Industrial cleaning contractors still send people into pipes, sumps and storage tanks to shovel sludge towards a vacuum hose. The air there may be explosive and the floor is slippery. They need a small tracked cleaning robot that goes in through the manhole, drives along the floor under remote control and takes up sludge through the truck's own suction line. Its nozzle must lift over heaps.

The truck brings a vacuum of up to 0.9 bar, an 80 mm suction line with spherical lever couplings, and a hydraulic pack with a valve desk: 150 bar, 10 to 14 l/min, three double-acting services on flat-face couplings to ISO 16028, size 6.3. The robot may carry no source of ignition. Crews repair it in their own yard with hand tools, and a failed drive must not stop a job for a day.

We expect to sell 30 a year. The maker is a general machinery builder with sheet, machining, welding and finishing shops, and with suppliers for castings, forgings, mouldings, printed parts, gears and standard components.

| Need | Target or limit |
|---|---|
| Manhole | 400 mm clear, round |
| Length, to tip over in a 1.2 m chamber | 1,050 mm at most |
| Mass, for the crew's tripod winch | 90 kg at most |
| Strip taken up in one pass | 270 mm at least |
| Nozzle lift | 150 mm at least, with a 10 kg front tool and a full line |
| Track pull where the tracks grip fully | 2,450 N |
| Drag of the suction hose | 470 N |
| Pull on the recovery rope | 2,450 N |
| Travel speed | 0.6 m/s at least |
| Surroundings | -20 to +60 °C, wet, abrasive |
| Works cost, without hoses and pack | 11,000 euros |

The designer's answer:

**What has to go through a 400 mm hole**

The manhole settles more than any load does. Everything has to lie inside one circle of 400 mm, seen from the end, including whatever the crew lifts it by. Two tracks of 120 mm, 212 mm high and 320 mm over their outer edges, put the lower lug tips 198 mm from a centre 127 mm above the floor. That uses the circle almost fully and leaves a gap of 80 mm between the tracks.

The drive comes next. The pull of 2,450 N is 1,225 N a track. A sprocket with seven teeth at 63 mm pitch has a pitch radius of 70.2 mm, so each track needs 86 N m. An orbital motor of 50 cm³ gives 0.85 × 150 × 50 / 20π = 101 N m, and I rate it at 92 N m. At 5 l/min it turns at 100 rpm, and 441 mm a turn makes 0.73 m/s. By the same sums 40 cm³ gives only 81 N m, and 80 cm³ only 0.46 m/s. So 50 cm³ drives the sprocket directly, and there is no gearbox to buy.

That motor is 140 mm long. Two of them back to back need 280 mm, and there are 166 mm between their mounting faces. Turned outward, one would end 257 mm from the middle, outside the manhole. So each motor reaches inward across the gap and into the other track's loop, where it ends 2 mm short of that track's inner plate. One sits at the rear and the other at the front. Apart from the length of their hoses, the two track units then become the same unit turned end for end, which halves the drawings and the spares.

With motors crossing at both ends, the suction line can't run between the tracks. It runs over them, its axis 224 mm above the floor. The bulkhead with the six hydraulic couplings sits under the hose cup rather than behind it, so the robot is 921 mm long from clamp to anchor eye.

**Track units that come off whole**

Each unit is a welded frame of two 6 mm plates, 70 mm apart, with bridges between them. The motor sits on its own 8 mm plate, whose middle is 13 mm from the line of the track's pull. On the inner plate that lever would be 38 mm. At 1,311 N the offset makes 17 N m, or about 27 MPa across the motor's spigot hole, before the track's pretension.

The idler slides in a fork pushed by an M12 screw: 20 mm forward for stretch, 26 mm back so that the track can be lifted off. Because one unit is reversed, one track always pulls round its idler, which then takes 2 × 1,311 = 2.6 kN. The screw carries that at 31 MPa. A sprung tensioner would give way when a stone is caught, but it costs length and parts, so I leave it out.

Two road rollers a side share the weight with the end wheels. Polyethylene shoes stand 2 mm over the ground run between rollers and end wheels, and a polyethylene strip carries the upper run. Idlers and rollers turn on sealed stainless ball bearings. The load runs round their outer rings, so those are pressed into M7 seats. Outside each bearing stand a shaft seal on a hardened 420 sleeve and a grease-filled labyrinth of 0.5 mm. The sleeve is bonded on, and a worn one can be warmed off while the axle stays.

Four hexagon posts clamp each unit to the centre frame and carry the side plate. With the side plate, the posts and two hose nuts off, the left unit comes away with its hoses. The right one's hoses lie under the left one's motor, so for that side I plan on taking the left unit off first.

**Lifting the line**

I could lift only the nozzle, on a flexible piece of hose, but that piece would wear and catch in front of the robot. Instead the whole tube swings about a pin at the rear, and the truck's hose takes the movement. At 15 degrees the nozzle's lower lip rises 190 mm.

One cylinder lies between the frame walls. With a 25 mm bore it pushes 7.4 kN at 150 bar. Its lever about the hinge is shortest with the tube down, 129 mm, which gives 950 N m; at full lift it is 206 mm. Tool, sludge and the line's own weight need only about 140 N m. The bore is there for a buried hood: at 0.6 bar the mouth of 308 × 54 mm is held down by 1,000 N, 744 mm from the hinge. With the 140 N m on top, a 20 mm bore would give up at a little under 0.4 bar.

If the rod side is shut off, 150 bar on the full bore raises it to 254 bar, so the cylinder is a 280 bar type. Restrictors of 0.4 mm in its elbows slow the lift and the fall. The desk should relieve the down line at 40 bar, so that the nozzle can't lever the robot off the floor; the buyer has yet to confirm that it can.

Lowered, the tube rests in a front bracket with slotted holes, which sets the nozzle 6 mm over the floor. Round the mouth that opens 725 × 6 = 4,350 mm², close to the tube's 4,536 mm². The narrowest place is the neck's inlet, about 3,050 mm². It is as deep as the mouth, so a round stone that enters can pass.

**Metal, and how thirty a year are made**

Painted carbon steel would be cheaper, but sludge scours paint off. The made metal parts are stainless 316, with 420 for pins and sleeves. Of these only the front bracket is painted, with its saddle left bare.

Thirty a year won't pay for casting or moulding tools at this cost. Walls, plates, bridges and cheeks are laser-cut, most of them with tabs, notches or pilots that place them for TIG welding; the floor and the nozzle hood are also folded. Wheels, axles, hubs, bosses and the nozzle neck are turned, and strips and shoes are milled. The elbow is mitre-sawn from tube, so it needs no bending tool. Holes for the hinge and cylinder pins are reamed after welding, because separate plates won't line up. Motors, cylinder, tracks, bearings, seals, hose cup, clamp and fittings are bought.

**Hoses, earth and the order of work**

Six DN5 hoses run inside the frame to a bulkhead behind the tracks. One coupling is a socket and the other five are plugs, so the cylinder's down line can't be swapped with another. The walls are cut away ahead of the bulkhead, and a spanner reaches the hose nuts from the side. There are no electrics. An earth stud takes the umbilical's lead, and a bonding lead bridges the hinge.

The centre frame is fitted out first: couplings, cylinder and its hoses, then the tube with its pins. The right track unit goes in next, then the left, whose rear motor passes over the right one's hoses. Side plates, lifting eyes and nozzle close the job. The price of this order is that the two frame pins come out only with one track unit off.

**Check against the brief**

- Manhole: to be tested. By nominal sizes it is 398 mm over the lifting eyes; the 2 mm left must cover all weld and build errors, whose sum is still to be worked out, so every robot goes through a ring gauge.
- Length: met, 921 mm of the 1,050 allowed.
- Mass: estimated at 80 kg; to be weighed.
- Strip: met, 308 mm inside the mouth against 270.
- Nozzle lift: met, 190 mm where 150 is asked, with 950 N m against about 140 N m at the worst position.
- Track pull: to be tested. The motors give 2 × 92 / 0.0702 = 2,620 N, which leaves only 7 % for losses in the tracks. If they take more, the motor or the sprocket must change.
- Hose drag: missed on slime, to be tested on clean floors. It needs a friction of 470 / 785 = 0.6, and on slime plain rubber will slip sooner. Before release the grip on slime must be measured and the drag brought below it. Question to the buyer: can the crew feed the hose in at the manhole while the robot pulls, at the cost of a hand there?
- Rope pull: met. The eye is rated at 1,000 kg along its shank, or 9,800 N against 2,450, and the bulkhead, held by the floor below and the wall straps above, sees about 80 MPa, where 316 yields at 205 or more.
- Speed: 0.73 m/s before motor leakage; to be tested.
- Failed drive: the track unit is exchanged whole, with spanners; the time this takes is to be tested.
- Surroundings: cold start, sealing and ignition safety to be tested. An ignition hazard assessment to ISO 80079-36, with sparks and hot surfaces, has to come first. Strips and shoes are of an antistatic grade, since plain polyethylene can charge where the track rubs on it.
- Cost: not costed; purchases and hours must be added up against the 11,000 euros before release. Direct drive, identical track units, cut-and-welded frames and catalogue hydraulics serve it.

Three weak spots remain. A hood buried at more than about 0.6 bar needs the truck's vacuum breaker, since the robot has no relief of its own. Does the truck have one? The buyer must say; if not, the suction line needs a relief valve. A stone caught in a track loads the frame directly. The tension it can raise must be worked out for fork, screw and bearings, and if they won't bear it, a sprung tensioner has to go in after all. At full lift the cup clears the bulkhead by only 5 mm, too little for a claw of the hose's lever ring. So the crew closes the ring with its claws at the cup's sides, and the operating instructions must show it that way. The ring still has to be tried at full lift against the bulkhead and the top couplings; if it touches, the lift must stop sooner, and it has 40 mm to spare. The model still lacks two things named here: a hose drag brought below the grip on slime, and the relief valve, should the truck have no breaker.

design.py (build123d, millimetres) builds the pieces and their assembly, and ends with product, the parts list, where each made piece names the folder of its shop programs. Its other words: bodies: what moves as one, the first standing still; joins: how the copies of a body hold; joints: a tree, each at 0 in the pose drawn; stops: copies that meet at the end of a range; loops: pins that close a linkage; couples: gears, screws, belts and cables; rolls: how it runs on the floor; cables: drawn only; order: each copy with the way it comes from, and how far; show: about six seconds of the product at work; along: threaded on before the wire is fixed; tube: a soft hose that may be pinched shut; carries: the load of its use; yearly: how many are made in a year; spec: the ratings, loads, sizes and flows of such a product; drives: what moves each axis; tools: tool points with their payload; tolerances: datums, sizes and fits that matter, by piece. Part 1 of 3:

FILE: design.py
"""Tracked suction crawler for pipes and tanks: two hydraulic rubber tracks under a suction tube that a cylinder lifts.

The robot drives toward -x; its left side is -y. Each motor reaches across the gap between the tracks, so the two track units are
alike and turned end for end: the left one is driven at the rear, the right one at the front. Their sizes are given for the left.
"""

import math
from functools import cache

from build123d import *


LEFT, RIGHT = SIDES = (-1, 1)
ABOVE, BELOW, AHEAD, BEHIND = (0, 0, 1), (0, 0, -1), (-1, 0, 0), (1, 0, 0)
UP = (Align.CENTER, Align.CENTER, Align.MIN)
DOWN = (Align.CENTER, Align.CENTER, Align.MAX)

# Fits and threads
CUT_PLAY = 0.4  # a tab or pilot in a laser-cut opening
WELD_PLAY = 0.8  # across a weldment
RUN_PLAY = 0.04  # a pin or pilot in a reamed or bored hole
LEAD_IN = 0.5  # chamfer on bores, pilots and shaft ends
EDGE = 1  # chamfer on wheels and hubs
PITCH = {5: 0.8, 6: 1, 8: 1.25, 10: 1.5, 12: 1.75}  # ISO coarse threads
TAP_DRILL = {5: 4.2, 6: 5, 8: 6.8, 10: 8.5, 12: 10.2}
CLEAR = {6: 6.6, 8: 9, 10: 11}
DRILL_POINT = 140
G14, G14_PITCH, G12, G12_PITCH = 13.16, 1.337, 20.96, 1.814  # ISO 228 G1/4 and G1/2

# Rubber track
TRACK_PITCH, TRACK_LINKS, TRACK_W = 63, 23, 120
TRACK_Y = 100  # middle of each track
SPROCKET_TEETH = 7
PITCH_R = SPROCKET_TEETH * TRACK_PITCH / math.tau  # the cords
WHEELBASE = (TRACK_LINKS - SPROCKET_TEETH) * TRACK_PITCH / 2
SPROCKET_X = 250
IDLER_X = SPROCKET_X - WHEELBASE
BELT_R, BELT_EDGE_R = 87, 75  # outside and inside of the belt's edge, round the end wheels
WHEEL_R, BAND_W, BAND_STEP = 66, 60, (4, 7)  # the thick band that the wheels run on
LUG_H, LUG_ROOT, LUG_TIP, LUG_STAGGER = 19, 36, 13, 21
LUG_END, LUG_SKEW, RIDGE_H = 8, 4, 11  # slope of a lug's ends, its slant, the ridge that links two lugs
RIB_H, RIB_W, RIB_STEP = 2, 3, 7  # three fine ribs across each ridge
EDGE_LINE = (81, 2, 1)  # moulded line round the belt's edge: radius, width, depth
WINDOW_L, WINDOW_W = 28, 18  # for the sprocket's teeth
HORN_H, HORN_W, HORN_ROOT, HORN_TIP = 11, 7, 24, 12  # guide horns
TRACK_PHASE = 16  # first window behind the idler's top
AXLE_Z = BELT_R + LUG_H

# Side plate
COVER_FACE = 154  # inside the track's edge, so that the lifting eyes pass a manhole of 400
COVER_T, COVER_L, COVER_R, COVER_WAIST = 4, 614, 63, 57
OPENING_R, OPENING_TIP = 20, 36  # drop-shaped openings over the axles
POST_X, POST_Z = 126, 21  # the four bolts, from the plate's middle
COVER_Y = COVER_FACE - COVER_T
COVER_SCREW, COVER_HOLE = 10, 12  # ISO 273 coarse: the posts stand in a weldment
EYE_TURN = 15

# Track frame: one weldment, which comes off with its wheels, motor and track when the four posts are out
PLATE_GAP, PLATE_T = 70, 6
INNER_Y, OUTER_Y = TRACK_Y - PLATE_GAP / 2 - PLATE_T, TRACK_Y + PLATE_GAP / 2  # each plate's face toward the middle
PLATE_H, PLATE_NOSE_H, PLATE_R = 54, 30, 10  # over and under the axles
PLATE_TAPER_X, PLATE_REAR = -170, 168
TAKE_UP, SLACK_OFF = 20, 26  # the idler goes forward for 2.8 % of the track's length, and so far back that the horns lift over it
SERVICE_X, SERVICE_Z = (-88, 26), (-14, 36)  # window in the outer plate: a spanner reaches the lock nut, and the tension screw's head over all its travel
POST_AF, POST_STUD, POST_STUD_L, POST_TAP_L, RELIEF_W, STUD_RELIEF_D = 22, 12, 20, 17, 3, 9.4
POST_HOLE = 29  # in the outer plate: the hexagon turns in it with 1.8 of room all round
BRIDGE_X, BRIDGE_T, BRIDGE_BOTTOM, BRIDGE_TAB, BRIDGE_TAB_L = 103, 12, -36, 20, 5.5
STRIP_L, STRIP_T, STRIP_SCREW, STRIP_TAP_L, STRIP_SINK, STRIP_R = 330, 20, 6, 14, 13.6, 6
BRIDGE_TOP = WHEEL_R - STRIP_T
MOTOR_BRIDGE_X, MOTOR_BRIDGE_T, MOTOR_BRIDGE_TOP, MOTOR_TAB = 153, 10, 44, 52
MOTOR_Y, MOTOR_PLATE_T, MOTOR_PLATE_R = 83, 8, 52  # the motor's plate stands close beside the sprocket, inside the horns
SHOE_L, SHOE_GAP, SHOE_GROOVE, SHOE_RAMP, SHOE_RAMP_ANGLE = 76, 2, 20, 14, 30  # a shoe stands over the ground run between each roller and end wheel
SHOE_X, SHOE_SCREW_X = (MOTOR_BRIDGE_X + BRIDGE_X) / 2, (MOTOR_BRIDGE_X - BRIDGE_X) / 2
SHOE_H = WHEEL_R - SHOE_GAP + BRIDGE_BOTTOM

# Idler and road rollers
WHEEL_W, GROOVE_W, GROOVE_DEPTH = 57, 35, 12  # two treads straddle the horns
IDLER_BEARING, ROLLER_BEARING = (20, 27, 42, 12), (15, 20.4, 32, 9)  # 6004, 6002: bore, inner ring, outside, width
IDLER_CLIP, ROLLER_CLIP = (44.5, 1.85, 1.75, 4.1, 5.9), (33.7, 1.3, 1.2, 3.2, 5.4)  # DIN 472: groove, its width, ring, back, lugs
BEARING_GRIP, AXLE_PLAY, SHOULDER_H = 0.01, 0.02, 2.5  # M7 in the wheel that turns, f6 on the axle that stands; shoulders and circlips locate the rings
SEAT_LIMITS = (-0.025, 0)  # ISO 286 M7, from the bearing's outside
IDLER_COLLAR, ROLLER_COLLAR = (25, 8), (19, 16)  # between the bearings: diameter, length
SEAL_W, SEAL_SUNK = 7, 0.5  # DIN 3760 AS, outside each bearing; the wheel is packed with grease
IDLER_SLEEVE, ROLLER_SLEEVE, SLEEVE_LEAD = (25, 50), (20, 40), 1.5  # the track that the seal's lips run on, and the flange that covers the seal
RECESS_DEPTH, LABYRINTH = 2.5, 0.5  # the flange lies in a recess of the wheel, and grease fills the gap round it
RECESS_Z = WHEEL_W / 2 - RECESS_DEPTH
IDLER_PILOT, ROLLER_PILOT, PILOT_L = 16, 12, 5
IDLER_SCREW, IDLER_TAP_L, ROLLER_SCREW, ROLLER_TAP_L = 10, 19, 6, 16
ROLLER_R, ROLLER_XS = 32, (-55, 55)
ROLLER_Z = ROLLER_R - WHEEL_R  # from the axles
FORK_T, FORK_H, FORK_NOSE, FORK_REACH = 5, 40, 16, 71
FORK_BAR_T, FORK_SEAT_D, FORK_SEAT_L = 15, 14, 4
FORK_GAP = PLATE_GAP - 2 * FORK_T - WELD_PLAY
IDLER_SPAN, ROLLER_SPAN = FORK_GAP - CUT_PLAY, PLATE_GAP - WELD_PLAY  # over the sleeves
TENSION_SCREW, TENSION_L = 12, 160  # set until the upper run lifts 5 to 10 off its strip by hand, about 2 N m
AXLE_WASHER_D, AXLE_WASHER_T, AXLE_SINK = 28, 8, 22.6  # the screw's head lies flush, and travels behind the side plate
PLATE_FRONT = IDLER_X - TAKE_UP - AXLE_WASHER_D / 2

# Orbital motor OMP 50 with the square flange, from its mounting face: spigot 44.4, four M10 on 82.55, shaft 25 with key 8 x 7, two ports G1/2
SPIGOT_D, SPIGOT_H, MOTOR_BOLTS, MOTOR_SCREW, MOTOR_TAP_L, SHAFT_D = 44.4, 2.8, 82.55, 10, 15, 25
MOTOR_L, MOTOR_D, HOUSING_D, FLANGE_W, FLANGE_D, FLANGE_T = 140, 91, 80, 84, 100, 18
MOTOR_STACK = (14, 6, 6.5, 14)  # the housing's rim, distributor plate, gear set, end cover
SHAFT_COLLAR_D, SHAFT_SEAT, SHAFT_L = 30, 10, 39
TIE_BOLTS, TIE_R, TIE_HEAD = 7, 35, (13, 6)
PORT_FACE, PORT_BOSS_D, MOTOR_PORT_DEPTH = 54, 32, 15
MOTOR_PORTS = ((-18, -47), (18, -67))  # across the port face, and along the shaft
PORT_TILT = 20  # the ports look toward the robot's middle, and so far up
KEY_W, KEY_H, KEY_L, KEY_SEAT, KEYWAY = 8, 7, 32, 4, 3.3  # DIN 6885
SHAFT_SCREW, SHAFT_TAP_L = 8, 18

# Sprocket
RING_T, TOOTH_R, TOOTH_ROOT, TOOTH_TIP, TOOTH_FILLET = 15, 80, 25, 12, 3
HUB_FLANGE_D, HUB_FLANGE_T, HUB_D = 106, 8, 46  # the ring is welded to the flange on its outer face; the motor's bolt heads lie inside the ring
HUB_Y = MOTOR_Y + SHAFT_SEAT
HUB_FACE = TRACK_Y + RING_T / 2 - HUB_Y
HUB_L = SHAFT_L + 0.5  # it stands proud of the shaft, so that the washer clamps it
END_WASHER_D, END_WASHER_T = 34, 8

# Centre frame
FRAME_T, FRAME_Y = 5, 29  # plate, and each wall's inner face
FRAME_W = 2 * (FRAME_Y + FRAME_T)
FLOOR_Z, WALL_TOP, WALL_R = 38, 184, 8
NOSE_X, NOSE_T, NOSE_Z = -310, 8, (50, 170)
BULKHEAD_X, BULKHEAD_T, BULKHEAD_W, BULKHEAD_TOP = 376, 8, 78, 145  # behind the tracks, and under the cup at full lift
WALL_END, WALL_TAIL_X, STRAP_Z = 316, 330, 135  # only a strap of each wall runs on to the bulkhead: under it a spanner reaches the hose nuts from the side
FLOOR_END = 398  # the floor runs on as a skid under the couplings
SKID_X, SKID_ANGLE, SKID_L, SKID_R = -240, 15, 70, 8  # the floor rises to the nose
TAB_L, FLOOR_TABS, NOSE_TAB_Z = 40, (-180, 40, 190), 113
MOTOR_ROOM, WINDOW_R = 3, 6  # each motor passes through both walls, with its fittings and hoses on
PORT_WINDOW = ((0, 36), (63, 36), (87, 31), (87, -72), (55, -72), (0, -36))  # from the motor's axis: along the ports, and across them upward
ACCESS_D, DRAIN_D, DRAIN_XS = 30, 16, (-200, -60, 120, 280)
BAR_D, BAR_PILOT_D, BAR_PILOT_L, BAR_TAP_L = 24, 18, 5.5, 22
BOSS_D, BOSS_PILOT_D = 30, 24
ANCHOR_Z = 72  # the eye stands upright between the two columns of couplings
EARTH_Z, EARTH_SCREW = 115, 6
BOND_SCREW, BOND_WALL, BOND_RAIL = 5, (284, 156), (270, 176)
BOND_LOOP, BOND_LOOP_R = (228, -20, 165), 17  # the lead runs forward from both terminals in a loop, 115 long for a span of 36 at full lift

# Front bracket: the lowered tube rests in it; its slots set the nozzle's gap over the floor
BRACKET_W, BRACKET_T, BRACKET_BOTTOM, BRACKET_BOLTS_Z, BRACKET_SCREW, BRACKET_SET, BRACKET_R = 32, 10, 52, (68, 158), 8, 6, 3
NOSE_BOLT, NOSE_BOLT_Y, NOSE_BOLT_Z = 6, 24, 141  # beside it, two bolts for the holder of a lamp or water jet

# Suction line
TUBE_D, TUBE_WALL, TUBE_Z = 80, 2, 224
ELBOW_X, ELBOW_TURNS, SEGMENT_L = -372, (34, 42, 14), 60  # first mitre; the turn at each mitre
CUP_X, CUP_L, CUP_SOCKET_L, CUP_WALL = 321, 70, 10, 2.5  # weld-on female half of a size 80 spherical lever coupling, bought with the hose's ball half
CUP_WAIST_D, CUP_WAIST_L, CUP_FLARE_R = 85, 18, 200
CUP_D, CUP_RIM_L, CUP_RIM_R, CUP_SHOULDER = 108, 15, 4, 8  # the rolled rim; the lever's claws hook on its square back
CUP_BEAD = 4  # the weld round its foot
CUP_LIP_D, CUP_RING = 98, (87, 8)  # the ring lies in the rim and stands 5.5 inside its lip, so that the ball meets only rubber
SOCKET_D = TUBE_D + CUT_PLAY

# Nozzle
NOZZLE_T, NOZZLE_DEPTH, NOZZLE_H, NOZZLE_TOP_W, NOZZLE_SLOPE, NOZZLE_BEND_R = 3, 60, 44, 184, 33, 3
NOZZLE_GAP = 6  # the front bracket keeps it over the floor: all round the mouth it is as open as the tube
SEAM_Y, SEAM_L, SEAM_H = 60, 44, 1  # the cheeks' tabs stand in notches of the hood, and their welds are left proud
NECK_Z = NOZZLE_GAP + NOZZLE_H
NECK_L, NECK_D, NECK_FOOT_D, NECK_CONE_L, NECK_FLATS, NECK_FLAT_ANGLE = 76, 84, 72, 44, 58, 17
NECK_BEAD_D, NECK_BEAD_L = 78, 6  # the seam round its foot
NECK_BORE, NECK_THROAT_D, NECK_SOCKET_L = 52, 70, 33
NECK_SOCKET_D, SLIT_W, SLIT_L = TUBE_D + 0.2, 1.5, 28  # four slits let the band close it on the spigot
SPIGOT_WALL, LOCK_SCREW, LOCK_ANGLE = 5, 6, 72  # a screw in the band's far window keeps the nozzle square and on
INLET_L, INLET_W = 68, NOZZLE_DEPTH - 2 * NOZZLE_T  # as deep as the mouth, so that what enters passes
GASKET_T, GASKET_SQUEEZE = 4, 1.3  # closed-cell NBR; the nozzle is pushed up by hand until the lock screw goes in
CLAMP_Z = NECK_Z + NECK_L - 15
CLAMP_W, CLAMP_T, CLAMP_BOLT_X, CLAMP_LUG_Y, CLAMP_LUG_D, CLAMP_SLOT = 22, 1, 49, 22, 14, (26, 12)

# Lift
HINGE, LIFT_RANGE = (308, 163), 15
BASE_PIN, ROD_PIN = (76, 104), (-99, 162)  # the stroke ends at the top of the lift's range
PIN_D, PIN_END, PIN_CLIP = 16, 2, (15.2, 1.1, 1, 2.2, 3.7)  # DIN 471: groove, its width, ring, back, lugs
RAIL_Y, RAIL_X, RAIL_BOTTOM, RAIL_LOBE_R, HINGE_LOBE_R = 11, (-136, 320), 167, 18, 21
RAIL_TOP = TUBE_Z - math.sqrt((TUBE_D / 2) ** 2 - RAIL_Y**2)
BUSH, BUSH_GRIP = (18, 17, 24, 1), 0.06  # outside, length, flange, its thickness; plastic, which runs dry or wet, in a reamed H7
HINGE_BOSS_L = 2 * (FRAME_Y - BUSH[3]) - WELD_PLAY
CYL_BORE, CYL_ROD, CYL_STROKE, CYL_CLOSED, CYL_TUBE = 25, 16, 50, 180, 35
CYL_EYE_D, CYL_EYE_W, CYL_NECK, CYL_BASE, CYL_PISTON, CYL_GLAND, CYL_PORT_H = 32, 20, 20, 11, 20, 47, 27.5
CYL_FRONT = CYL_CLOSED - CYL_NECK - 12
CYL_PORTS = (CYL_NECK + CYL_BASE + 4, CYL_FRONT - CYL_GLAND)
CYL_L = math.dist(BASE_PIN, ROD_PIN)
CYL_ANGLE = math.degrees(math.atan2(ROD_PIN[1] - BASE_PIN[1], BASE_PIN[0] - ROD_PIN[0]))
BOSS_L = FRAME_Y - CYL_EYE_W / 2 - 0.5

# Oil lines: each is one hose inside the frame, from its port to a coupling in the bulkhead
FITTING_AF, FITTING_HEX_L, FITTING_STUD_L, PORT_DEPTH, OIL_BORE = 19, 6, 11, 13, 6  # G1/4
REDUCER_AF, REDUCER_HEX_L, REDUCER_STUD_L = 27, 7, 14  # G1/2
ELBOW_H, ELBOW_BODY, ELBOW_REACH, ELBOW_SPLAYS = 15, 15, 11, (0, 20)
BANJO_D, BANJO_W, BANJO_L, BANJO_BORE, BANJO_HEAD = 22, 16, 33, 13.4, 7
BANJO_TURNS = (28, 70)  # each hose leaves toward the far wall, and so far down
HOSE_D, HOSE_BORE, HOSE_NUT_AF, HOSE_NUT_L, FERRULE_D, FERRULE_L = 10, 3.5, 17, 15, 14, 20  # DN5, wire-braided thermoplastic, which bends to R25
HOSE_END_L = HOSE_NUT_L + FERRULE_L
COUPLING_Y, COUPLING_Z, COUPLING_STEP, COUPLING_HOLE = 24, 57, 29, 13.5
COUPLINGS = [(side * COUPLING_Y, COUPLING_Z + row * COUPLING_STEP) for side, row in ((RIGHT, 0), (RIGHT, 1), (LEFT, 0), (LEFT, 1), (LEFT, 2), (RIGHT, 2))]
COUPLING_AF, COUPLING_HEX_L, COUPLING_STUD_L = 22, 12, 26  # ISO 16028, size 6.3, for a bulkhead
NIPPLE_NOSE_D, NIPPLE_L, COUPLER_D, COUPLER_L = 16.1, 34, 28, 44
HOSE_WAYS = (  # what each hose passes between its two ends, and its heading there; the cylinder's two have a bow of slack
    (((182, 22, 91), BELOW), ((231, 22, 43), BEHIND), ((280, 22, 43), BEHIND)),
    (((172, 6, 58), (3, 2, -4)), ((204, 11, 43), BEHIND), ((256, 11, 43), BEHIND), ((300, 18, 68), (5, 2, 8))),
    (((-182, -22, 91), BELOW), ((-132, -22, 43), BEHIND), ((280, -22, 43), BEHIND)),
    (((-119, -11, 43), BEHIND), ((256, -11, 43), BEHIND), ((300, -18, 68), (5, -2, 8))),
    (((99, -2, 60), (8, -1, 3)), ((147, -21, 98), (9, -1, 3)), ((221, -14, 61), (8, 4, -5)), ((251, -5.5, 52), BEHIND), ((287, -13, 69), (6, -3, 7)), ((310, -22, 105), (5, -1, 5))),
    (((61, 21, 74), (7, -1, 1)), ((110, 4, 93), (5, -2, 0)), ((191, 0, 43), BEHIND), ((249, 0, 43), BEHIND), ((287, 6, 63), (2, 1, 3)), ((309, 21, 105), (4, 1, 4))),
)

# Standard fasteners
HEXAGON = {5: (8, 3.5), 6: (10, 4), 8: (13, 5.3), 10: (16, 6.4), 12: (18, 7.5)}  # across flats, head
NUT_H = {6: 5.2, 10: 8.4, 12: 18}  # ISO 4032; M12 is DIN 6330
CAP = {6: (10, 5), 8: (13, 6)}  # head, socket
WASHER = {8: (8.4, 16, 1.6), 10: (10.5, 20, 2)}
THICK_WASHER = (6.4, 17, 3)  # DIN 7349, M6
LOCK_WASHER = {5: (5.4, 9, 1.8), 8: (8.7, 13.5, 2)}  # DIN 25201
EYE_THREAD_L, EYE_COLLAR, EYE_OUTER, EYE_WIRE = 17, 25, 45, 10  # DIN 580, M10
TERMINAL_T, TERMINAL_L, TERMINAL_D, TERMINAL_EYE, TERMINAL_Z = 1, 20, 5.6, (5.3, 10), 3.1


def tan(degrees):
    return math.tan(math.radians(degrees))


def polar(length, degrees):
    return Vector(length, 0).rotate(Axis.Z, degrees)


def mitres():
    """x and z of the elbow's three mitres, and how far the line has turned down after each."""
    x, z, turned, found = ELBOW_X, TUBE_Z, 0, []
    for turn in ELBOW_TURNS:
        turned += turn
        found.append((x, z, turned))
        x, z = x - polar(SEGMENT_L, turned).X, z - polar(SEGMENT_L, turned).Y
    return found


NOZZLE_X, DROP_Z, _ = mitres()[-1]
GASKET_Z = NECK_Z + NECK_L - NECK_SOCKET_L
TUBE_L = CUP_X + CUP_SOCKET_L - ELBOW_X
SPIGOT_L = DROP_Z - (GASKET_Z + GASKET_T - GASKET_SQUEEZE)
POST_SPOTS = [(x, z) for x in (-POST_X, POST_X) for z in (POST_Z, -POST_Z)]
LOCK_WAY = polar(1, LOCK_ANGLE)


def drill_depth(thread, length):
    """Full-diameter depth of the tap drill under a blind thread."""
    return math.ceil(length + 3 * PITCH[thread])


@cache
def blind_thread(thread, length):
    """What drill and tap take away, from z = 0 down."""
    core, deep = TAP_DRILL[thread] / 2, drill_depth(thread, length)
    with BuildPart() as hole:
        with BuildSketch(Plane.XZ):
            Polygon((0, 0), (0, -deep - core / tan(DRILL_POINT / 2)), (core, -deep), (core, -length), (thread / 2, -length), (thread / 2, 0), align=None)
        revolve(axis=Axis.Z)
    return hole.part


def rims(part, *spots):
    """The circular edges about z at each (diameter, z)."""
    circles = part.edges().filter_by(GeomType.CIRCLE)
    return [e for e in circles if any(abs(2 * e.radius - d) < 1e-3 and (e.arc_center - Vector(0, 0, z)).length < 1e-3 for d, z in spots)]


def corners(sketch, *spots):
    return [v for v in sketch.vertices() if any(math.dist((v.X, v.Y), spot) < 1e-3 for spot in spots)]


# ---------------------------------------------------------------- tracks


def on_track(s):
    """The place s along the cords from the idler's top: x runs on, z points out of the loop, and the origin is on the line of the axles."""
    half, s = WHEELBASE + math.pi * PITCH_R, s % (TRACK_LINKS * TRACK_PITCH)
    run = s % half
    wrapped = math.degrees(max(run - WHEELBASE, 0) / PITCH_R)
    return Rot(0, 180 * (s // half), 0) * Pos(min(run, WHEELBASE) - WHEELBASE / 2, 0, 0) * Rot(0, wrapped, 0)


def track_lug(side):
    """One lug, from the windows to the belt's edge; its root is sunk in the belt."""
    inner, outer, sunk = WINDOW_W / 2 + 1, TRACK_W / 2 - 0.5, 3
    with BuildPart() as lug:
        for z, long, ends in ((BELT_R - sunk, LUG_ROOT, 0), (BELT_R + LUG_H, LUG_TIP, LUG_END)):
            y0, y1 = inner + ends / 2, outer - ends
            with BuildSketch(Plane.XY.offset(z)):
                plan = [(-long / 2 - LUG_SKEW, y0), (long / 2, y0), (long / 2 + LUG_SKEW, (y0 + y1) / 2), (0.4 * long, y1), (-0.4 * long, y1), (-long / 2, (y0 + y1) / 2)]
                Polygon(*[(side * x, side * y) for x, y in plan], align=None)
        loft(ruled=True)
    return lug.part


def track_rib(foot, crest, root, tip, width):
    """A horn or ridge of trapezoid section, across the track."""
    with BuildPart() as rib:
        with BuildSketch(Plane.XZ):
            Polygon((-root / 2, foot), (root / 2, foot), (tip / 2, crest), (-tip / 2, crest), align=None)
        extrude(amount=width / 2, both=True)
    return rib.part


@cache
def make_track():
    windows = [TRACK_PHASE + k * TRACK_PITCH for k in range(TRACK_LINKS)]
    bars = [s + TRACK_PITCH / 2 for s in windows]
    line = [(TRACK_W / 2 - EDGE_LINE[2] * (k == 0), EDGE_LINE[0] + k * EDGE_LINE[1] / 2) for k in (-1, 0, 1)]
    edge = [(BAND_W / 2, WHEEL_R), (BAND_W / 2 + BAND_STEP[0], WHEEL_R + BAND_STEP[1]), (TRACK_W / 2, BELT_EDGE_R), *line, (TRACK_W / 2, BELT_R)]
    rib = track_rib(BELT_R + RIDGE_H, BELT_R + RIDGE_H + RIB_H, LUG_TIP, LUG_TIP - 2 * RIB_H, RIB_W)
    ridge = track_rib(BELT_R - 2, BELT_R + RIDGE_H, HORN_ROOT, LUG_TIP, 2 * WINDOW_W) + [Pos(0, k * RIB_STEP) * rib for k in (-1, 0, 1)]
    horn = track_rib(WHEEL_R + 1, WHEEL_R - HORN_H, HORN_ROOT, HORN_TIP, HORN_W)
    lugs = [on_track(s + side * LUG_STAGGER / 2) * lug for side in SIDES for lug in [track_lug(side)] for s in bars]
    lugs = [split(lug, Plane.XY.offset(-AXLE_Z)) if lug.bounding_box().min.Z < -AXLE_Z - 1e-3 else lug for lug in lugs]  # pressed flat on the floor
    with BuildPart() as track:
        for end in (0, TRACK_LINKS * TRACK_PITCH / 2):
            start = on_track(end)
            with BuildSketch(Plane(start * Plane.YZ.location)) as section:
                Polygon(*edge, *[(-y, r) for y, r in edge[::-1]], align=None)
            run = Plane(start).x_dir * WHEELBASE
            extrude(amount=WHEELBASE, dir=run)
            revolve(section.sketch.moved(Pos(run)), Axis(start.position + run, (0, 1, 0)), 180)
        add(lugs + [on_track(s) * ridge for s in bars] + [on_track(s) * Pos(0, y * (WINDOW_W + HORN_W + 0.4) / 2) * horn for s in bars for y in SIDES])
        with Locations(*[on_track(s) * Pos(0, 0, WHEEL_R - 3) for s in windows]):
            Box(WINDOW_L, WINDOW_W, BELT_R - WHEEL_R + 3.5, align=UP, mode=Mode.SUBTRACT)
    return track.part


@cache
def make_side_plate():
    end = COVER_L / 2 - COVER_R
    arc = (end**2 + COVER_WAIST**2 - COVER_R**2) / (2 * (COVER_R - COVER_WAIST))  # the waist's radius, tangent to the round ends
    touch = Vector(end, 0) + (Vector(0, COVER_WAIST + arc) - Vector(end, 0)).normalized() * COVER_R
    lean = polar(OPENING_R, math.degrees(math.acos(OPENING_R / OPENING_TIP)))
    with BuildPart() as plate:
        with BuildSketch():
            with BuildLine():
                for s in SIDES:
                    ThreePointArc((-touch.X, s * touch.Y), (0, s * COVER_WAIST), (touch.X, s * touch.Y))
                    ThreePointArc((s * touch.X, touch.Y), (s * COVER_L / 2, 0), (s * touch.X, -touch.Y))
            make_face()
            with PolarLocations(SPROCKET_X, 2):
                Circle(OPENING_R, mode=Mode.SUBTRACT)
                Polygon((0, 0), (-lean.X, lean.Y), (-OPENING_TIP, 0), (-lean.X, -lean.Y), align=None, mode=Mode.SUBTRACT)
            with Locations(*POST_SPOTS):
                Circle(COVER_HOLE / 2, mode=Mode.SUBTRACT)
        extrude(amount=COVER_T)
    return plate.part


def track_plate():
    """What both plates of a track frame have: slots for the idler and the rollers, and seats for the bridges and the shoe bar."""
    with BuildSketch() as outline:
        Polygon((PLATE_FRONT, -PLATE_NOSE_H), (PLATE_TAPER_X, -PLATE_H), (PLATE_REAR, -PLATE_H), (PLATE_REAR, PLATE_H), (PLATE_TAPER_X, PLATE_H), (PLATE_FRONT, PLATE_NOSE_H), align=None)
        fillet(outline.vertices(), PLATE_R)
        SlotCenterPoint((PLATE_FRONT, 0), (IDLER_X + SLACK_OFF, 0), IDLER_PILOT + CUT_PLAY, mode=Mode.SUBTRACT)
        for x in ROLLER_XS:
            SlotCenterPoint((x, -PLATE_H), (x, ROLLER_Z - CUT_PLAY / 2), ROLLER_PILOT + CUT_PLAY, mode=Mode.SUBTRACT)
        with Locations((-BRIDGE_X, 0), (BRIDGE_X, 0)):
            Rectangle(BRIDGE_T + CUT_PLAY, BRIDGE_TAB + CUT_PLAY, mode=Mode.SUBTRACT)
        with Locations((MOTOR_BRIDGE_X, 0)):
            Rectangle(MOTOR_BRIDGE_T + CUT_PLAY, MOTOR_TAB + CUT_PLAY, mode=Mode.SUBTRACT)
        with Locations((-MOTOR_BRIDGE_X, BRIDGE_BOTTOM + BRIDGE_T / 2)):
            Rectangle(BRIDGE_T + CUT_PLAY, BRIDGE_T + CUT_PLAY, mode=Mode.SUBTRACT)
    return outline.sketch


POST_END, POST_CORNERS = COVER_Y - INNER_Y - PLATE_T, 2 * POST_AF / math.sqrt(3)


@cache
def make_inner_plate():
    """One cross bar's pilot locates it, the other's lies in a slot, and the stub bosses' have room for the weldment's errors"""
    outline = track_plate()
    with BuildPart() as plate:
        with BuildSketch():
            add(outline)
            with Locations((POST_X, POST_Z)):
                Circle((BAR_PILOT_D + CUT_PLAY) / 2, mode=Mode.SUBTRACT)
            with Locations((-POST_X, POST_Z)):
                SlotCenterToCenter(2 * WELD_PLAY, BAR_PILOT_D + CUT_PLAY, mode=Mode.SUBTRACT)
            with Locations(*[(s * POST_X, -POST_Z) for s in SIDES]):
                Circle(BAR_PILOT_D / 2 + WELD_PLAY, mode=Mode.SUBTRACT)
        extrude(amount=PLATE_T)
    return plate.part


@cache
def make_outer_plate():
    outline = track_plate()
    with BuildPart() as plate:
        with BuildSketch():
            add(outline)
            with Locations(*POST_SPOTS):
                Circle(POST_HOLE / 2, mode=Mode.SUBTRACT)
            with Locations((SERVICE_X[0], SERVICE_Z[0])):
                RectangleRounded(SERVICE_X[1] - SERVICE_X[0], SERVICE_Z[1] - SERVICE_Z[0], PLATE_R / 2, align=Align.MIN, mode=Mode.SUBTRACT)
        extrude(amount=PLATE_T)
    return plate.part


@cache
def make_post():
    """Passes through the outer plate; its stud clamps the inner plate to the centre frame with 25 N m, and its end carries the side plate"""
    socket = blind_thread(COVER_SCREW, POST_TAP_L)
    with BuildPart() as post:
        with BuildSketch():
            RegularPolygon(POST_AF / 2, 6, major_radius=False)
        extrude(amount=POST_END)
        Cylinder(STUD_RELIEF_D / 2, RELIEF_W, align=DOWN)
        with Locations((0, 0, -RELIEF_W)):
            Cylinder(POST_STUD / 2, POST_STUD_L - RELIEF_W, align=DOWN)
        chamfer(rims(post, (POST_STUD, -POST_STUD_L)), EDGE)
        with Locations((0, 0, POST_END)):
            add(socket, mode=Mode.SUBTRACT)
    return post.part


strip_hole = Location((0, BRIDGE_TOP, BRIDGE_T / 2), (-90, 0, 0))
shoe_hole, motor_shoe_hole = (Location((0, BRIDGE_BOTTOM, thick / 2), (90, 0, 0)) for thick in (BRIDGE_T, MOTOR_BRIDGE_T))


@cache
def make_motor_bridge():
    """Shares the motor's load between both plates, and carries a shoe"""
    socket = blind_thread(STRIP_SCREW, STRIP_TAP_L)
    with BuildPart() as bridge:
        with BuildSketch():
            with Locations((0, (MOTOR_BRIDGE_TOP + BRIDGE_BOTTOM) / 2)):
                Rectangle(PLATE_GAP, MOTOR_BRIDGE_TOP - BRIDGE_BOTTOM)
            RectangleRounded(PLATE_GAP + 2 * BRIDGE_TAB_L, MOTOR_TAB, EDGE)
            with Locations((TRACK_Y - MOTOR_Y - MOTOR_PLATE_T / 2, 0)):
                Rectangle(MOTOR_PLATE_T + CUT_PLAY, MOTOR_TAB + CUT_PLAY, mode=Mode.SUBTRACT)
        extrude(amount=MOTOR_BRIDGE_T)
        with Locations(motor_shoe_hole):
            add(socket, mode=Mode.SUBTRACT)
    return bridge.part


@cache
def make_motor_plate():
    """Its middle is 13 from the line of the track's pull. Its lower edge stands 20 over the horns, as far as the sprocket keeps them off"""
    root, low = MOTOR_BRIDGE_X + MOTOR_BRIDGE_T / 2 - SPROCKET_X, BRIDGE_BOTTOM + EDGE
    corner, throat = Vector(root, MOTOR_BRIDGE_TOP), (-math.sqrt(MOTOR_PLATE_R**2 - low**2), low)
    touch = polar(MOTOR_PLATE_R, math.degrees(math.atan2(corner.Y, corner.X) - math.acos(MOTOR_PLATE_R / corner.length)))
    with BuildPart() as plate:
        with BuildSketch() as outline:
            with BuildLine():
                Polyline((touch.X, touch.Y), (root, corner.Y), (root, low), throat)
                ThreePointArc(throat, (MOTOR_PLATE_R, 0), (touch.X, touch.Y))
            make_face()
            fillet(corners(outline, throat), 2 * PLATE_R)
            with Locations((root, 0)):
                RectangleRounded(2 * (MOTOR_BRIDGE_T - LEAD_IN), MOTOR_TAB, EDGE)
            with PolarLocations(MOTOR_BOLTS / 2, 4, start_angle=45 - PORT_TILT):
                Circle(CLEAR[MOTOR_SCREW] / 2, mode=Mode.SUBTRACT)
        extrude(amount=MOTOR_PLATE_T)
        Hole(SPIGOT_D / 2)
    return plate.part


@cache
def make_bridge():
    """Stands between the plates and carries the slide strip and a shoe; the front one is the tension screw's nut"""
    socket = blind_thread(STRIP_SCREW, STRIP_TAP_L)
    with BuildPart() as bridge:
        with BuildSketch():
            with Locations((0, (BRIDGE_TOP + BRIDGE_BOTTOM) / 2)):
                Rectangle(PLATE_GAP, BRIDGE_TOP - BRIDGE_BOTTOM)
            RectangleRounded(PLATE_GAP + 2 * BRIDGE_TAB_L, BRIDGE_TAB, EDGE)
        extrude(amount=BRIDGE_T)
        with Locations((0, 0, BRIDGE_T)):
            Hole(TENSION_SCREW / 2)
        with Locations(strip_hole, shoe_hole):
            add(socket, mode=Mode.SUBTRACT)
    return bridge.part


SHOE_BAR_L = PLATE_GAP + 2 * BRIDGE_TAB_L


@cache
def make_shoe_bar():
    """Square bar through both plates, under the fork; it carries the front shoe's far end"""
    with BuildPart() as bar:
        Box(SHOE_BAR_L, BRIDGE_T, BRIDGE_T, align=UP)
        Hole(STRIP_SCREW / 2)
    return bar.part


@cache
def make_shoe():
    """A stone under the ground run presses the band against its two ramped rails, and the horns stay 9 short of the groove's floor"""
    with BuildPart() as shoe:
        with BuildSketch():
            RectangleRounded(SHOE_L, WHEEL_W, STRIP_R)
        extrude(amount=SHOE_H)
        with BuildSketch(Plane.XZ):
            for s in SIDES:
                end = s * SHOE_L / 2
                Polygon(*[(end, SHOE_H), (end - s * SHOE_RAMP, SHOE_H), (end, SHOE_H - SHOE_RAMP * tan(SHOE_RAMP_ANGLE))][::s], align=None)
        extrude(amount=WHEEL_W, both=True, mode=Mode.SUBTRACT)
        with Locations((0, 0, SHOE_H)):
            Box(2 * SHOE_L, GROOVE_W, SHOE_GROOVE, align=DOWN, mode=Mode.SUBTRACT)
        with Locations(*[(s * SHOE_SCREW_X, 0, SHOE_H - SHOE_GROOVE) for s in SIDES]):
            CounterSinkHole(CLEAR[STRIP_SCREW] / 2, STRIP_SINK / 2, counter_sink_angle=90)
    return shoe.part


@cache
def make_slide_strip():
    """Carries the track's upper run"""
    with BuildPart() as strip:
        with BuildSketch():
            RectangleRounded(STRIP_L, WHEEL_W, STRIP_R)
        extrude(amount=STRIP_T)
        chamfer(strip.faces().sort_by(Axis.Z)[-1].edges(), 3 * EDGE)
        with Locations((0, 0, STRIP_T)):
            Box(2 * STRIP_L, GROOVE_W, GROOVE_DEPTH, align=DOWN, mode=Mode.SUBTRACT)
        with Locations(*[(x * BRIDGE_X, 0, STRIP_T - GROOVE_DEPTH) for x in SIDES]):
            CounterSinkHole(CLEAR[STRIP_SCREW] / 2, STRIP_SINK / 2, counter_sink_angle=90)
    return strip.part


def wheel(radius, bearing, clip, collar, flange):
    """Two treads on a drum. Each bearing is pressed in up to the shoulder, with a circlip and a shaft seal behind it."""
    seat = bearing[2] - BEARING_GRIP
    with BuildPart() as drum:
        Cylinder(radius, WHEEL_W)
        with BuildSketch(Plane.XZ):
            with Locations((radius, 0)):
                Rectangle(2 * GROOVE_DEPTH, GROOVE_W)
        revolve(axis=Axis.Z, mode=Mode.SUBTRACT)
        with Locations(*[Rot(turn, 0, 0) * Pos(0, 0, WHEEL_W / 2) for turn in (0, 180)]):
            Hole(seat / 2, (WHEEL_W - collar[1]) / 2)
            Hole(flange / 2 + LABYRINTH, RECESS_DEPTH)
        Hole(bearing[2] / 2 - SHOULDER_H)
        with Locations(*[(0, 0, s * (collar[1] / 2 + bearing[3] + clip[1] / 2)) for s in SIDES]):
            Cylinder(clip[0] / 2, clip[1], mode=Mode.SUBTRACT)
        chamfer(rims(drum, *[(2 * radius, s * WHEEL_W / 2) for s in SIDES]), EDGE)
        chamfer(rims(drum, *[(seat, s * RECESS_Z) for s in SIDES]), LEAD_IN)
    return drum.part


def axle(bearing, collar, span, pilot, length, screw, tapped):
    """Its shoulders end short of the sleeves, so that the screw in its outer end clamps sleeve and inner ring against the collar."""
    socket, seat, shoulder = blind_thread(screw, tapped), bearing[0] - AXLE_PLAY, span / 2 - LEAD_IN
    with BuildPart() as shaft:
        Cylinder(collar[0] / 2, collar[1])
        Cylinder(seat / 2, 2 * shoulder)
        Cylinder(pilot / 2, length)
        chamfer(rims(shaft, *[spot for s in SIDES for spot in ((pilot, s * length / 2), (seat, s * shoulder))]), LEAD_IN)
        with Locations((0, 0, length / 2)):
            add(socket, mode=Mode.SUBTRACT)
    return shaft.part


def sleeve(bearing, collar, span, size, stock=0):
    """From its flange in to the bearing's inner ring; hardened to 55 HRC and plunge-ground. stock: what the lathe leaves on each ground face."""
    bore, track, flange = bearing[0] / 2 - stock, size[0] / 2 + stock, size[1] / 2
    back, end = span / 2 - RECESS_Z - LABYRINTH, (span - collar[1]) / 2 - bearing[3]
    with BuildPart() as ring:
        with BuildSketch(Plane.XZ) as section:
            Polygon((bore, 0), (flange, 0), (flange, back), (track, back), (track, end - SLEEVE_LEAD), (track - LEAD_IN, end), (bore, end), align=None)
            fillet(corners(section, (track, back)), LEAD_IN)
            chamfer(corners(section, (flange, 0)), LEAD_IN)
            chamfer(corners(section, (bore, end)), LEAD_IN + stock)
        revolve(axis=Axis.Z)
    return ring.part


IDLER_AXLE_L, ROLLER_AXLE_L = IDLER_SPAN + 2 * (FORK_T + PILOT_L), ROLLER_SPAN + 2 * PILOT_L


@cache
def make_idler():
    return wheel(WHEEL_R, IDLER_BEARING, IDLER_CLIP, IDLER_COLLAR, IDLER_SLEEVE[1])


@cache
def make_roller():
    return wheel(ROLLER_R, ROLLER_BEARING, ROLLER_CLIP, ROLLER_COLLAR, ROLLER_SLEEVE[1])


@cache
def make_idler_axle():
    return axle(IDLER_BEARING, IDLER_COLLAR, IDLER_SPAN, IDLER_PILOT, IDLER_AXLE_L, IDLER_SCREW, IDLER_TAP_L)


@cache
def make_roller_axle():
    """Bolted to the outer plate; its inner pilot bears in the inner plate's slot, and floats along it"""
    return axle(ROLLER_BEARING, ROLLER_COLLAR, ROLLER_SPAN, ROLLER_PILOT, ROLLER_AXLE_L, ROLLER_SCREW, ROLLER_TAP_L)


@cache
def make_idler_sleeve():
    return sleeve(IDLER_BEARING, IDLER_COLLAR, IDLER_SPAN, IDLER_SLEEVE)


@cache
def make_roller_sleeve():
    return sleeve(ROLLER_BEARING, ROLLER_COLLAR, ROLLER_SPAN, ROLLER_SLEEVE)


@cache
def make_fork_leg():
    with BuildPart() as leg:
        with BuildSketch() as outline:
            with Locations((-FORK_NOSE, 0)):
                Rectangle(FORK_NOSE + FORK_REACH + FORK_BAR_T, FORK_H, align=(Align.MIN, Align.CENTER))
            fillet(outline.vertices().group_by(Axis.X)[0], FORK_T)
            SlotCenterPoint((-FORK_NOSE, 0), (-CUT_PLAY / 2, 0), IDLER_PILOT + CUT_PLAY, mode=Mode.SUBTRACT)
        extrude(amount=FORK_T)
    return leg.part


@cache
def make_fork_bar():
    """Flat bar; the tension screw's tip lies in its seat"""
    with BuildPart() as bar:
        Box(FORK_GAP, FORK_H, FORK_BAR_T, align=UP)
        with Locations((0, 0, FORK_BAR_T)):
            Hole(FORK_SEAT_D / 2, FORK_SEAT_L)
    return bar.part


def thick_washer(outside, screw, thick):
    with BuildPart() as washer:
        Cylinder(outside / 2, thick, align=UP)
        Hole(CLEAR[screw] / 2)
        chamfer(rims(washer, (outside, thick)), EDGE)
    return washer.part


@cache
def make_axle_washer():
    blank = thick_washer(AXLE_WASHER_D, IDLER_SCREW, AXLE_WASHER_T)
    with BuildPart() as washer:
        add(blank)
        with Locations((0, 0, AXLE_WASHER_T)):
            CounterSinkHole(CLEAR[IDLER_SCREW] / 2, AXLE_SINK / 2, counter_sink_angle=90)
    return washer.part


@cache
def make_end_washer():
    return thick_washer(END_WASHER_D, SHAFT_SCREW, END_WASHER_T)


@cache
def make_sprocket_ring():
    root = math.sqrt(WHEEL_R**2 - (TOOTH_ROOT / 2) ** 2)
    with BuildPart() as ring:
        with BuildSketch() as outline:
            Circle(WHEEL_R)
            with PolarLocations(0, SPROCKET_TEETH, start_angle=90):
                Polygon((root, -TOOTH_ROOT / 2), (TOOTH_R, -TOOTH_TIP / 2), (TOOTH_R, TOOTH_TIP / 2), (root, TOOTH_ROOT / 2), align=None)
            fillet(outline.vertices(), TOOTH_FILLET)
            Circle((HUB_FLANGE_D + CUT_PLAY) / 2, mode=Mode.SUBTRACT)
        extrude(amount=RING_T)
    return ring.part


@cache
def make_sprocket_hub():
    back = HUB_FACE - HUB_FLANGE_T
    with BuildPart() as hub:
        Cylinder(HUB_D / 2, HUB_L, align=UP)
        with Locations((0, 0, HUB_FACE)):
            Cylinder(HUB_FLANGE_D / 2, HUB_FLANGE_T, align=DOWN)
        Hole(SHAFT_D / 2)
        fillet(rims(hub, (HUB_D, back), (HUB_D, HUB_FACE)), 3 * EDGE)
        chamfer(rims(hub, (HUB_FLANGE_D, HUB_FACE)), 3 * EDGE)  # for the weld
        chamfer(rims(hub, (HUB_D, 0), (HUB_D, HUB_L), (HUB_FLANGE_D, back)), EDGE)
        chamfer(rims(hub, (SHAFT_D, 0)), LEAD_IN)
        Box(SHAFT_D / 2 + KEYWAY, KEY_W, HUB_L, align=(Align.MIN, Align.CENTER, Align.MIN), mode=Mode.SUBTRACT)
    return hub.part


MOTOR_BACK = TIE_HEAD[1] - MOTOR_L
KEY_Z = SHAFT_SEAT + SHAFT_L / 2
motor_bolts = PolarLocations(MOTOR_BOLTS / 2, 4, start_angle=45).locations
motor_ports = [Location((PORT_FACE, *spot), (0, 90, 0)) for spot in MOTOR_PORTS]


@cache
def make_motor_case():
    with BuildPart() as case:
        with BuildSketch():
            Rectangle(FLANGE_W, FLANGE_W)
            Circle(FLANGE_D / 2, mode=Mode.INTERSECT)
        extrude(amount=-FLANGE_T)
        z = MOTOR_BACK + sum(MOTOR_STACK)
        Cylinder(HOUSING_D / 2, -z, align=DOWN)
        for length in MOTOR_STACK:
            with BuildSketch(Plane.XZ):
                r = MOTOR_D / 2
                Polygon((0, z), (0, z - length), (r - LEAD_IN, z - length), (r, z - length + LEAD_IN), (r, z - LEAD_IN), (r - LEAD_IN, z), align=None)
            revolve(axis=Axis.Z)
            z -= length
        with BuildSketch(Plane.YZ):
            SlotCenterPoint((Vector(MOTOR_PORTS[0]) + Vector(MOTOR_PORTS[1])) / 2, MOTOR_PORTS[0], PORT_BOSS_D)
        extrude(amount=PORT_FACE)
        with BuildSketch(Plane.XY.offset(MOTOR_BACK)):
            with PolarLocations(TIE_R, TIE_BOLTS):
                RegularPolygon(TIE_HEAD[0] / 2, 6, major_radius=False)
        extrude(amount=-TIE_HEAD[1])
        Cylinder((SPIGOT_D - RUN_PLAY) / 2, SPIGOT_H, align=UP)
        chamfer(rims(case, (SPIGOT_D - RUN_PLAY, SPIGOT_H)), LEAD_IN)
        Cylinder((SHAFT_COLLAR_D + 2 * RUN_PLAY) / 2, 2 * FLANGE_T, mode=Mode.SUBTRACT)
        with Locations(*motor_bolts):
            Cylinder(MOTOR_SCREW / 2, MOTOR_TAP_L, align=DOWN, mode=Mode.SUBTRACT)
        with Locations(*motor_ports):
            Cylinder(G12 / 2, MOTOR_PORT_DEPTH, align=DOWN, mode=Mode.SUBTRACT)
    return case.part


@cache
def make_motor_shaft():
    socket, end = blind_thread(SHAFT_SCREW, SHAFT_TAP_L), SHAFT_SEAT + SHAFT_L
    with BuildPart() as shaft:
        with Locations((0, 0, SHAFT_SEAT)):
            Cylinder(SHAFT_COLLAR_D / 2, SHAFT_SEAT + FLANGE_T, align=DOWN)
        Cylinder(SHAFT_D / 2, end, align=UP)
        chamfer(rims(shaft, (SHAFT_D, end)), EDGE)
        with BuildSketch(Plane.YZ.offset(SHAFT_D / 2 - KEY_SEAT)):
            with Locations((0, KEY_Z)):
                SlotOverall(KEY_L, KEY_W, rotation=90)
        extrude(amount=KEY_H, mode=Mode.SUBTRACT)
        with Locations((0, 0, end)):
            add(socket, mode=Mode.SUBTRACT)
    return shaft.part


# ---------------------------------------------------------------- centre frame


@cache
def make_frame_wall():
    skid_top = FLOOR_Z + (SKID_X - NOSE_X) * tan(SKID_ANGLE)
    tail, tops = BULKHEAD_X + BULKHEAD_T, [(WALL_TAIL_X, WALL_TOP), (SKID_X, WALL_TOP)]
    with BuildSketch() as window:
        Polygon(*PORT_WINDOW[::-1], align=None)
        fillet(window.vertices(), WINDOW_R)
        Circle(MOTOR_D / 2 + MOTOR_ROOM)
    front = Pos(-SPROCKET_X, AXLE_Z) * Rot(0, 0, PORT_TILT) * window.sketch
    windows = [front, mirror(front, Plane.YZ)]
    with BuildPart() as wall:
        with BuildSketch() as outline:
            Polygon((NOSE_X, skid_top), (SKID_X, FLOOR_Z), (WALL_END, FLOOR_Z), (WALL_END, STRAP_Z), (tail, STRAP_Z), (tail, BULKHEAD_TOP), *tops, (NOSE_X, NOSE_Z[1]), align=None)
            fillet(corners(outline, (SKID_X, FLOOR_Z)), SKID_R)
            fillet(corners(outline, (WALL_END, STRAP_Z), *tops), WALL_R)
            with Locations(*[(x, FLOOR_Z) for x in FLOOR_TABS]):
                Rectangle(TAB_L, 2 * FRAME_T)
            with Locations((NOSE_X, NOSE_TAB_Z)):
                Rectangle(2 * NOSE_T, TAB_L)
            add(windows, mode=Mode.SUBTRACT)
            for x, z in POST_SPOTS:
                with Locations((x, AXLE_Z + z)):
                    Circle(((BAR_D if z > 0 else BAR_PILOT_D) + CUT_PLAY) / 2, mode=Mode.SUBTRACT)
            with Locations(BASE_PIN):
                Circle((BOSS_PILOT_D + CUT_PLAY) / 2, mode=Mode.SUBTRACT)
            with Locations(ROD_PIN):  # for the rod's pin and its circlips
                Circle(ACCESS_D / 2, mode=Mode.SUBTRACT)
        extrude(amount=FRAME_T)
        with Locations((*HINGE, FRAME_T)):
            Hole(PIN_D / 2)
        with Locations((*BOND_WALL, FRAME_T)):
            Hole(BOND_SCREW / 2)
    return wall.part


def folded_strip(path, thick, radius, width):
    """A strip whose top follows the path in x and z, with that inside radius at each fold."""
    points = [Vector(p) for p in path]
    ways = [(b - a).normalized() for a, b in zip(points, points[1:])]
    under = [Vector(w.Y, -w.X) for w in ways]
    shifts = [under[0], *[(a + b) / (1 + a.dot(b)) for a, b in zip(under, under[1:])], under[-1]]
    below = [p + shift * thick for p, shift in zip(points, shifts)]
    with BuildPart() as strip:
        with BuildSketch(Plane.XZ) as section:
            Polygon(*[(p.X, p.Y) for p in below + points[::-1]], align=None)
            for k in range(1, len(points) - 1):
                inside, outside = (points[k], below[k]) if ways[k - 1].cross(ways[k]).Z > 0 else (below[k], points[k])
                fillet(corners(section, (inside.X, inside.Y)), radius)
                fillet(corners(section, (outside.X, outside.Y)), radius + thick)
        extrude(amount=width / 2, both=True)
    return strip.part


def floor_openings():
    with BuildSketch() as openings:
        with Locations(*[(x, s * (FRAME_W / 2 - CUT_PLAY / 2)) for x in FLOOR_TABS for s in SIDES]):
            Rectangle(TAB_L + CUT_PLAY, 2 * FRAME_T)
        with Locations(*[(x, 0) for x in DRAIN_XS]):
            Circle(DRAIN_D / 2)
    return openings.sketch


@cache
def make_frame_floor():
    tip = Vector(SKID_X, 0) + polar(SKID_L, 180 - SKID_ANGLE)
    strip, openings = folded_strip([(tip.X, tip.Y), (SKID_X, 0), (FLOOR_END, 0)], FRAME_T, SKID_R, FRAME_W), floor_openings()
    with BuildPart() as floor:
        add(strip)
        extrude(openings, amount=-FRAME_T, mode=Mode.SUBTRACT)
    return floor.part


NOSE_THREADS = [(BRACKET_SCREW, (0, z)) for z in BRACKET_BOLTS_Z] + [(NOSE_BOLT, (s * NOSE_BOLT_Y, NOSE_BOLT_Z)) for s in SIDES]


@cache
def make_nose_plate():
    """Closes the frame; the walls' tabs lie in its notches"""
    with BuildPart() as plate:
        with BuildSketch():
            with Locations((0, sum(NOSE_Z) / 2)):
                RectangleRounded(FRAME_W, NOSE_Z[1] - NOSE_Z[0], EDGE)
            with Locations(*[(s * (FRAME_W / 2 - CUT_PLAY / 2), NOSE_TAB_Z) for s in SIDES]):
                Rectangle(2 * FRAME_T, TAB_L + CUT_PLAY, mode=Mode.SUBTRACT)
        extrude(amount=NOSE_T)
        for d, spot in NOSE_THREADS:
            with Locations((*spot, NOSE_T)):
                Hole(d / 2)
    return plate.part

@cache
def make_bulkhead():
    """Stands on the floor, with the walls' straps in its upper corners, and carries the couplings, the anchor eye and the earth stud"""
    with BuildPart() as plate:
        with BuildSketch():
            with Locations((0, (FLOOR_Z + BULKHEAD_TOP) / 2)):
                RectangleRounded(BULKHEAD_W, BULKHEAD_TOP - FLOOR_Z, 3 * EDGE)
            with Locations(*[(s * BULKHEAD_W / 2, BULKHEAD_TOP) for s in SIDES]):
                Rectangle(BULKHEAD_W - 2 * FRAME_Y + CUT_PLAY, 2 * (BULKHEAD_TOP - STRAP_Z) + CUT_PLAY, mode=Mode.SUBTRACT)
            with Locations(*COUPLINGS):
                Circle(COUPLING_HOLE / 2, mode=Mode.SUBTRACT)
        extrude(amount=BULKHEAD_T)
        for screw, z in ((COVER_SCREW, ANCHOR_Z), (EARTH_SCREW, EARTH_Z)):
            with Locations((0, z)):
                Hole(CLEAR[screw] / 2)
    return plate.part


BAR_END = INNER_Y + BAR_PILOT_L
STUB_BOSS_L = INNER_Y - FRAME_W / 2


@cache
def make_cross_bar():
    """Runs through both walls and carries an inner plate on each pilot"""
    socket = blind_thread(POST_STUD, BAR_TAP_L)
    with BuildPart() as bar:
        Cylinder(BAR_D / 2, 2 * INNER_Y)
        Cylinder(BAR_PILOT_D / 2, 2 * BAR_END)
        chamfer(rims(bar, *[spot for s in SIDES for spot in ((BAR_PILOT_D, s * BAR_END), (BAR_D, s * INNER_Y))]), LEAD_IN)
        with Locations(*[Rot(turn, 0, 0) * Pos(0, 0, BAR_END) for turn in (0, 180)]):
            add(socket, mode=Mode.SUBTRACT)
    return bar.part


@cache
def make_stub_boss():
    """Carries an inner plate under a cross bar, and leaves the frame free for the hoses"""
    with BuildPart() as boss:
        Cylinder(BAR_D / 2, STUB_BOSS_L, align=UP)
        with Locations((0, 0, -FRAME_T)):
            Cylinder(BAR_PILOT_D / 2, FRAME_T + STUB_BOSS_L + BAR_PILOT_L, align=UP)
        chamfer(rims(boss, (BAR_PILOT_D, -FRAME_T), (BAR_PILOT_D, STUB_BOSS_L + BAR_PILOT_L), (BAR_D, STUB_BOSS_L)), LEAD_IN)
        Hole(POST_STUD / 2)
    return boss.part


@cache
def make_cylinder_boss():
    with BuildPart() as boss:
        Cylinder(BOSS_D / 2, BOSS_L, align=DOWN)
        Cylinder(BOSS_PILOT_D / 2, FRAME_T, align=UP)
        Hole(PIN_D / 2)
        chamfer(rims(boss, (BOSS_D, -BOSS_L), (BOSS_PILOT_D, FRAME_T), (PIN_D, -BOSS_L), (PIN_D, FRAME_T)), LEAD_IN)
    return boss.part


@cache
def make_front_bracket():
    with BuildPart() as bracket:
        with BuildSketch() as outline:
            with Locations((0, BRACKET_BOTTOM)):
                Rectangle(BRACKET_W, TUBE_Z - BRACKET_BOTTOM, align=(Align.CENTER, Align.MIN))
            with Locations((0, TUBE_Z)):
                Circle(TUBE_D / 2, mode=Mode.SUBTRACT)
            fillet(outline.vertices(), BRACKET_R)
            with Locations(*[(0, z) for z in BRACKET_BOLTS_Z]):
                SlotCenterToCenter(BRACKET_SET, CLEAR[BRACKET_SCREW], rotation=90, mode=Mode.SUBTRACT)
        extrude(amount=BRACKET_T)
    return bracket.part


# ---------------------------------------------------------------- suction line


def mitred_tube(length, first, last, wall=TUBE_WALL):
    """Along x from 0; each end is cut back by its angle on the -y side, the inside of the elbow."""
    with BuildPart() as tube:
        with BuildSketch(Plane.YZ.offset(-TUBE_D)):
            Circle(TUBE_D / 2)
            Circle(TUBE_D / 2 - wall, mode=Mode.SUBTRACT)
        extrude(amount=length + 2 * TUBE_D)
        split(bisect_by=Plane((0, 0, 0), z_dir=polar(1, first)))
        split(bisect_by=Plane((length, 0, 0), z_dir=polar(1, 180 - last)))
    return tube.part


TUBE_CUTS = (TUBE_L, 0, ELBOW_TURNS[0] / 2)
UPPER_CUTS = (SEGMENT_L, ELBOW_TURNS[0] / 2, ELBOW_TURNS[1] / 2)
LOWER_CUTS = (SEGMENT_L, ELBOW_TURNS[1] / 2, ELBOW_TURNS[2] / 2)
SPIGOT_CUTS = (SPIGOT_L, ELBOW_TURNS[2] / 2, 0)


@cache
def make_suction_tube():
    return mitred_tube(*TUBE_CUTS)


@cache
def make_upper_segment():
    return mitred_tube(*UPPER_CUTS)


@cache
def make_lower_segment():
    return mitred_tube(*LOWER_CUTS)


spigot_lock = Plane((DROP_Z - CLAMP_Z, 0, 0), z_dir=(0, -LOCK_WAY.X, LOCK_WAY.Y)).offset(TUBE_D / 2)


@cache
def make_elbow_spigot():
    """Thick in the wall, for the clamp, the gasket and the lock screw's thread."""
    tube = mitred_tube(*SPIGOT_CUTS, SPIGOT_WALL)
    with BuildPart() as spigot:
        add(tube)
        with Locations(spigot_lock):
            Hole(LOCK_SCREW / 2, 2 * SPIGOT_WALL)
    return spigot.part


@cache
def make_cradle_rail():
    with BuildPart() as rail:
        with BuildSketch() as outline:
            Polygon((RAIL_X[0], RAIL_TOP), (ROD_PIN[0] - RAIL_LOBE_R / 2, RAIL_BOTTOM), (RAIL_X[1], RAIL_BOTTOM), (RAIL_X[1], RAIL_TOP), align=None)
            with Locations((RAIL_X[0], RAIL_TOP)):
                Rectangle(RAIL_LOBE_R, 2 * FRAME_T, mode=Mode.SUBTRACT)  # blunts the nose
            with Locations(ROD_PIN):
                Circle(RAIL_LOBE_R)
            with Locations(HINGE):
                Circle(HINGE_LOBE_R)
                Circle((BOSS_D + CUT_PLAY) / 2, mode=Mode.SUBTRACT)
            fillet([v for v in outline.vertices() if abs(v.Y - RAIL_BOTTOM) < 1e-3], FRAME_T)
        extrude(amount=FRAME_T)
        with Locations(ROD_PIN):
            Hole(PIN_D / 2)
        with Locations(BOND_RAIL):
            Hole(BOND_SCREW / 2)
    return rail.part


@cache
def make_hinge_boss():
    with BuildPart() as boss:
        Cylinder(BOSS_D / 2, HINGE_BOSS_L)
        Hole(BUSH[0] / 2)
        chamfer(boss.edges().filter_by(GeomType.CIRCLE), LEAD_IN)
    return boss.part


def pin_length(grip):
    return grip + 2 * (PIN_CLIP[1] + PIN_END)


def pin(grip):
    """Hardened and ground, with a circlip at each side of what it passes through. It comes out sideways; for the frame's two, one track unit comes off."""
    with BuildPart() as part:
        Cylinder((PIN_D - RUN_PLAY) / 2, pin_length(grip))
        chamfer(part.edges().filter_by(GeomType.CIRCLE), EDGE)
        with BuildSketch(Plane.XZ):
            with Locations(*[(PIN_D / 2, s * (grip + PIN_CLIP[1]) / 2) for s in SIDES]):
                Rectangle(PIN_D - PIN_CLIP[0], PIN_CLIP[1])
        revolve(axis=Axis.Z, mode=Mode.SUBTRACT)
    return part.part


FRAME_GRIP, RAIL_GRIP = FRAME_W + WELD_PLAY, 2 * (RAIL_Y + FRAME_T) + WELD_PLAY


@cache
def make_frame_pin():
    return pin(FRAME_GRIP)


@cache
def make_rod_pin():
    return pin(RAIL_GRIP)


def neck_flat(side):
    """The plane of the neck's front or rear flat: z points out, x along the flat to the socket."""
    out = polar(1, -NECK_FLAT_ANGLE)
    return Plane((side * NECK_FLATS / 2, 0, 0), x_dir=(-side * out.Y, 0, out.X), z_dir=(side * out.X, 0, out.Y))


def neck_cone(z):
    """Radius and height of a point on the neck's taper."""
    return NECK_FOOT_D / 2 + (NECK_D - NECK_FOOT_D) / 2 * z / NECK_CONE_L, z


def neck_blank():
    floor = NECK_L - NECK_SOCKET_L
    with BuildPart() as blank:
        with BuildSketch(Plane.XZ):
            Polygon((NECK_BEAD_D / 2, 0), (NECK_BEAD_D / 2, EDGE), neck_cone(NECK_BEAD_L), neck_cone(NECK_CONE_L), (NECK_D / 2, NECK_L),
                    (NECK_SOCKET_D / 2, NECK_L), (NECK_SOCKET_D / 2, floor), (NECK_THROAT_D / 2, floor), (NECK_BORE / 2, 0), align=None)
        revolve(axis=Axis.Z)
        chamfer(rims(blank, (NECK_SOCKET_D, NECK_L)), LEAD_IN)
    return blank.part


neck_lock = Plane((0, 0, CLAMP_Z - NECK_Z), z_dir=LOCK_WAY).offset(NECK_D / 2)
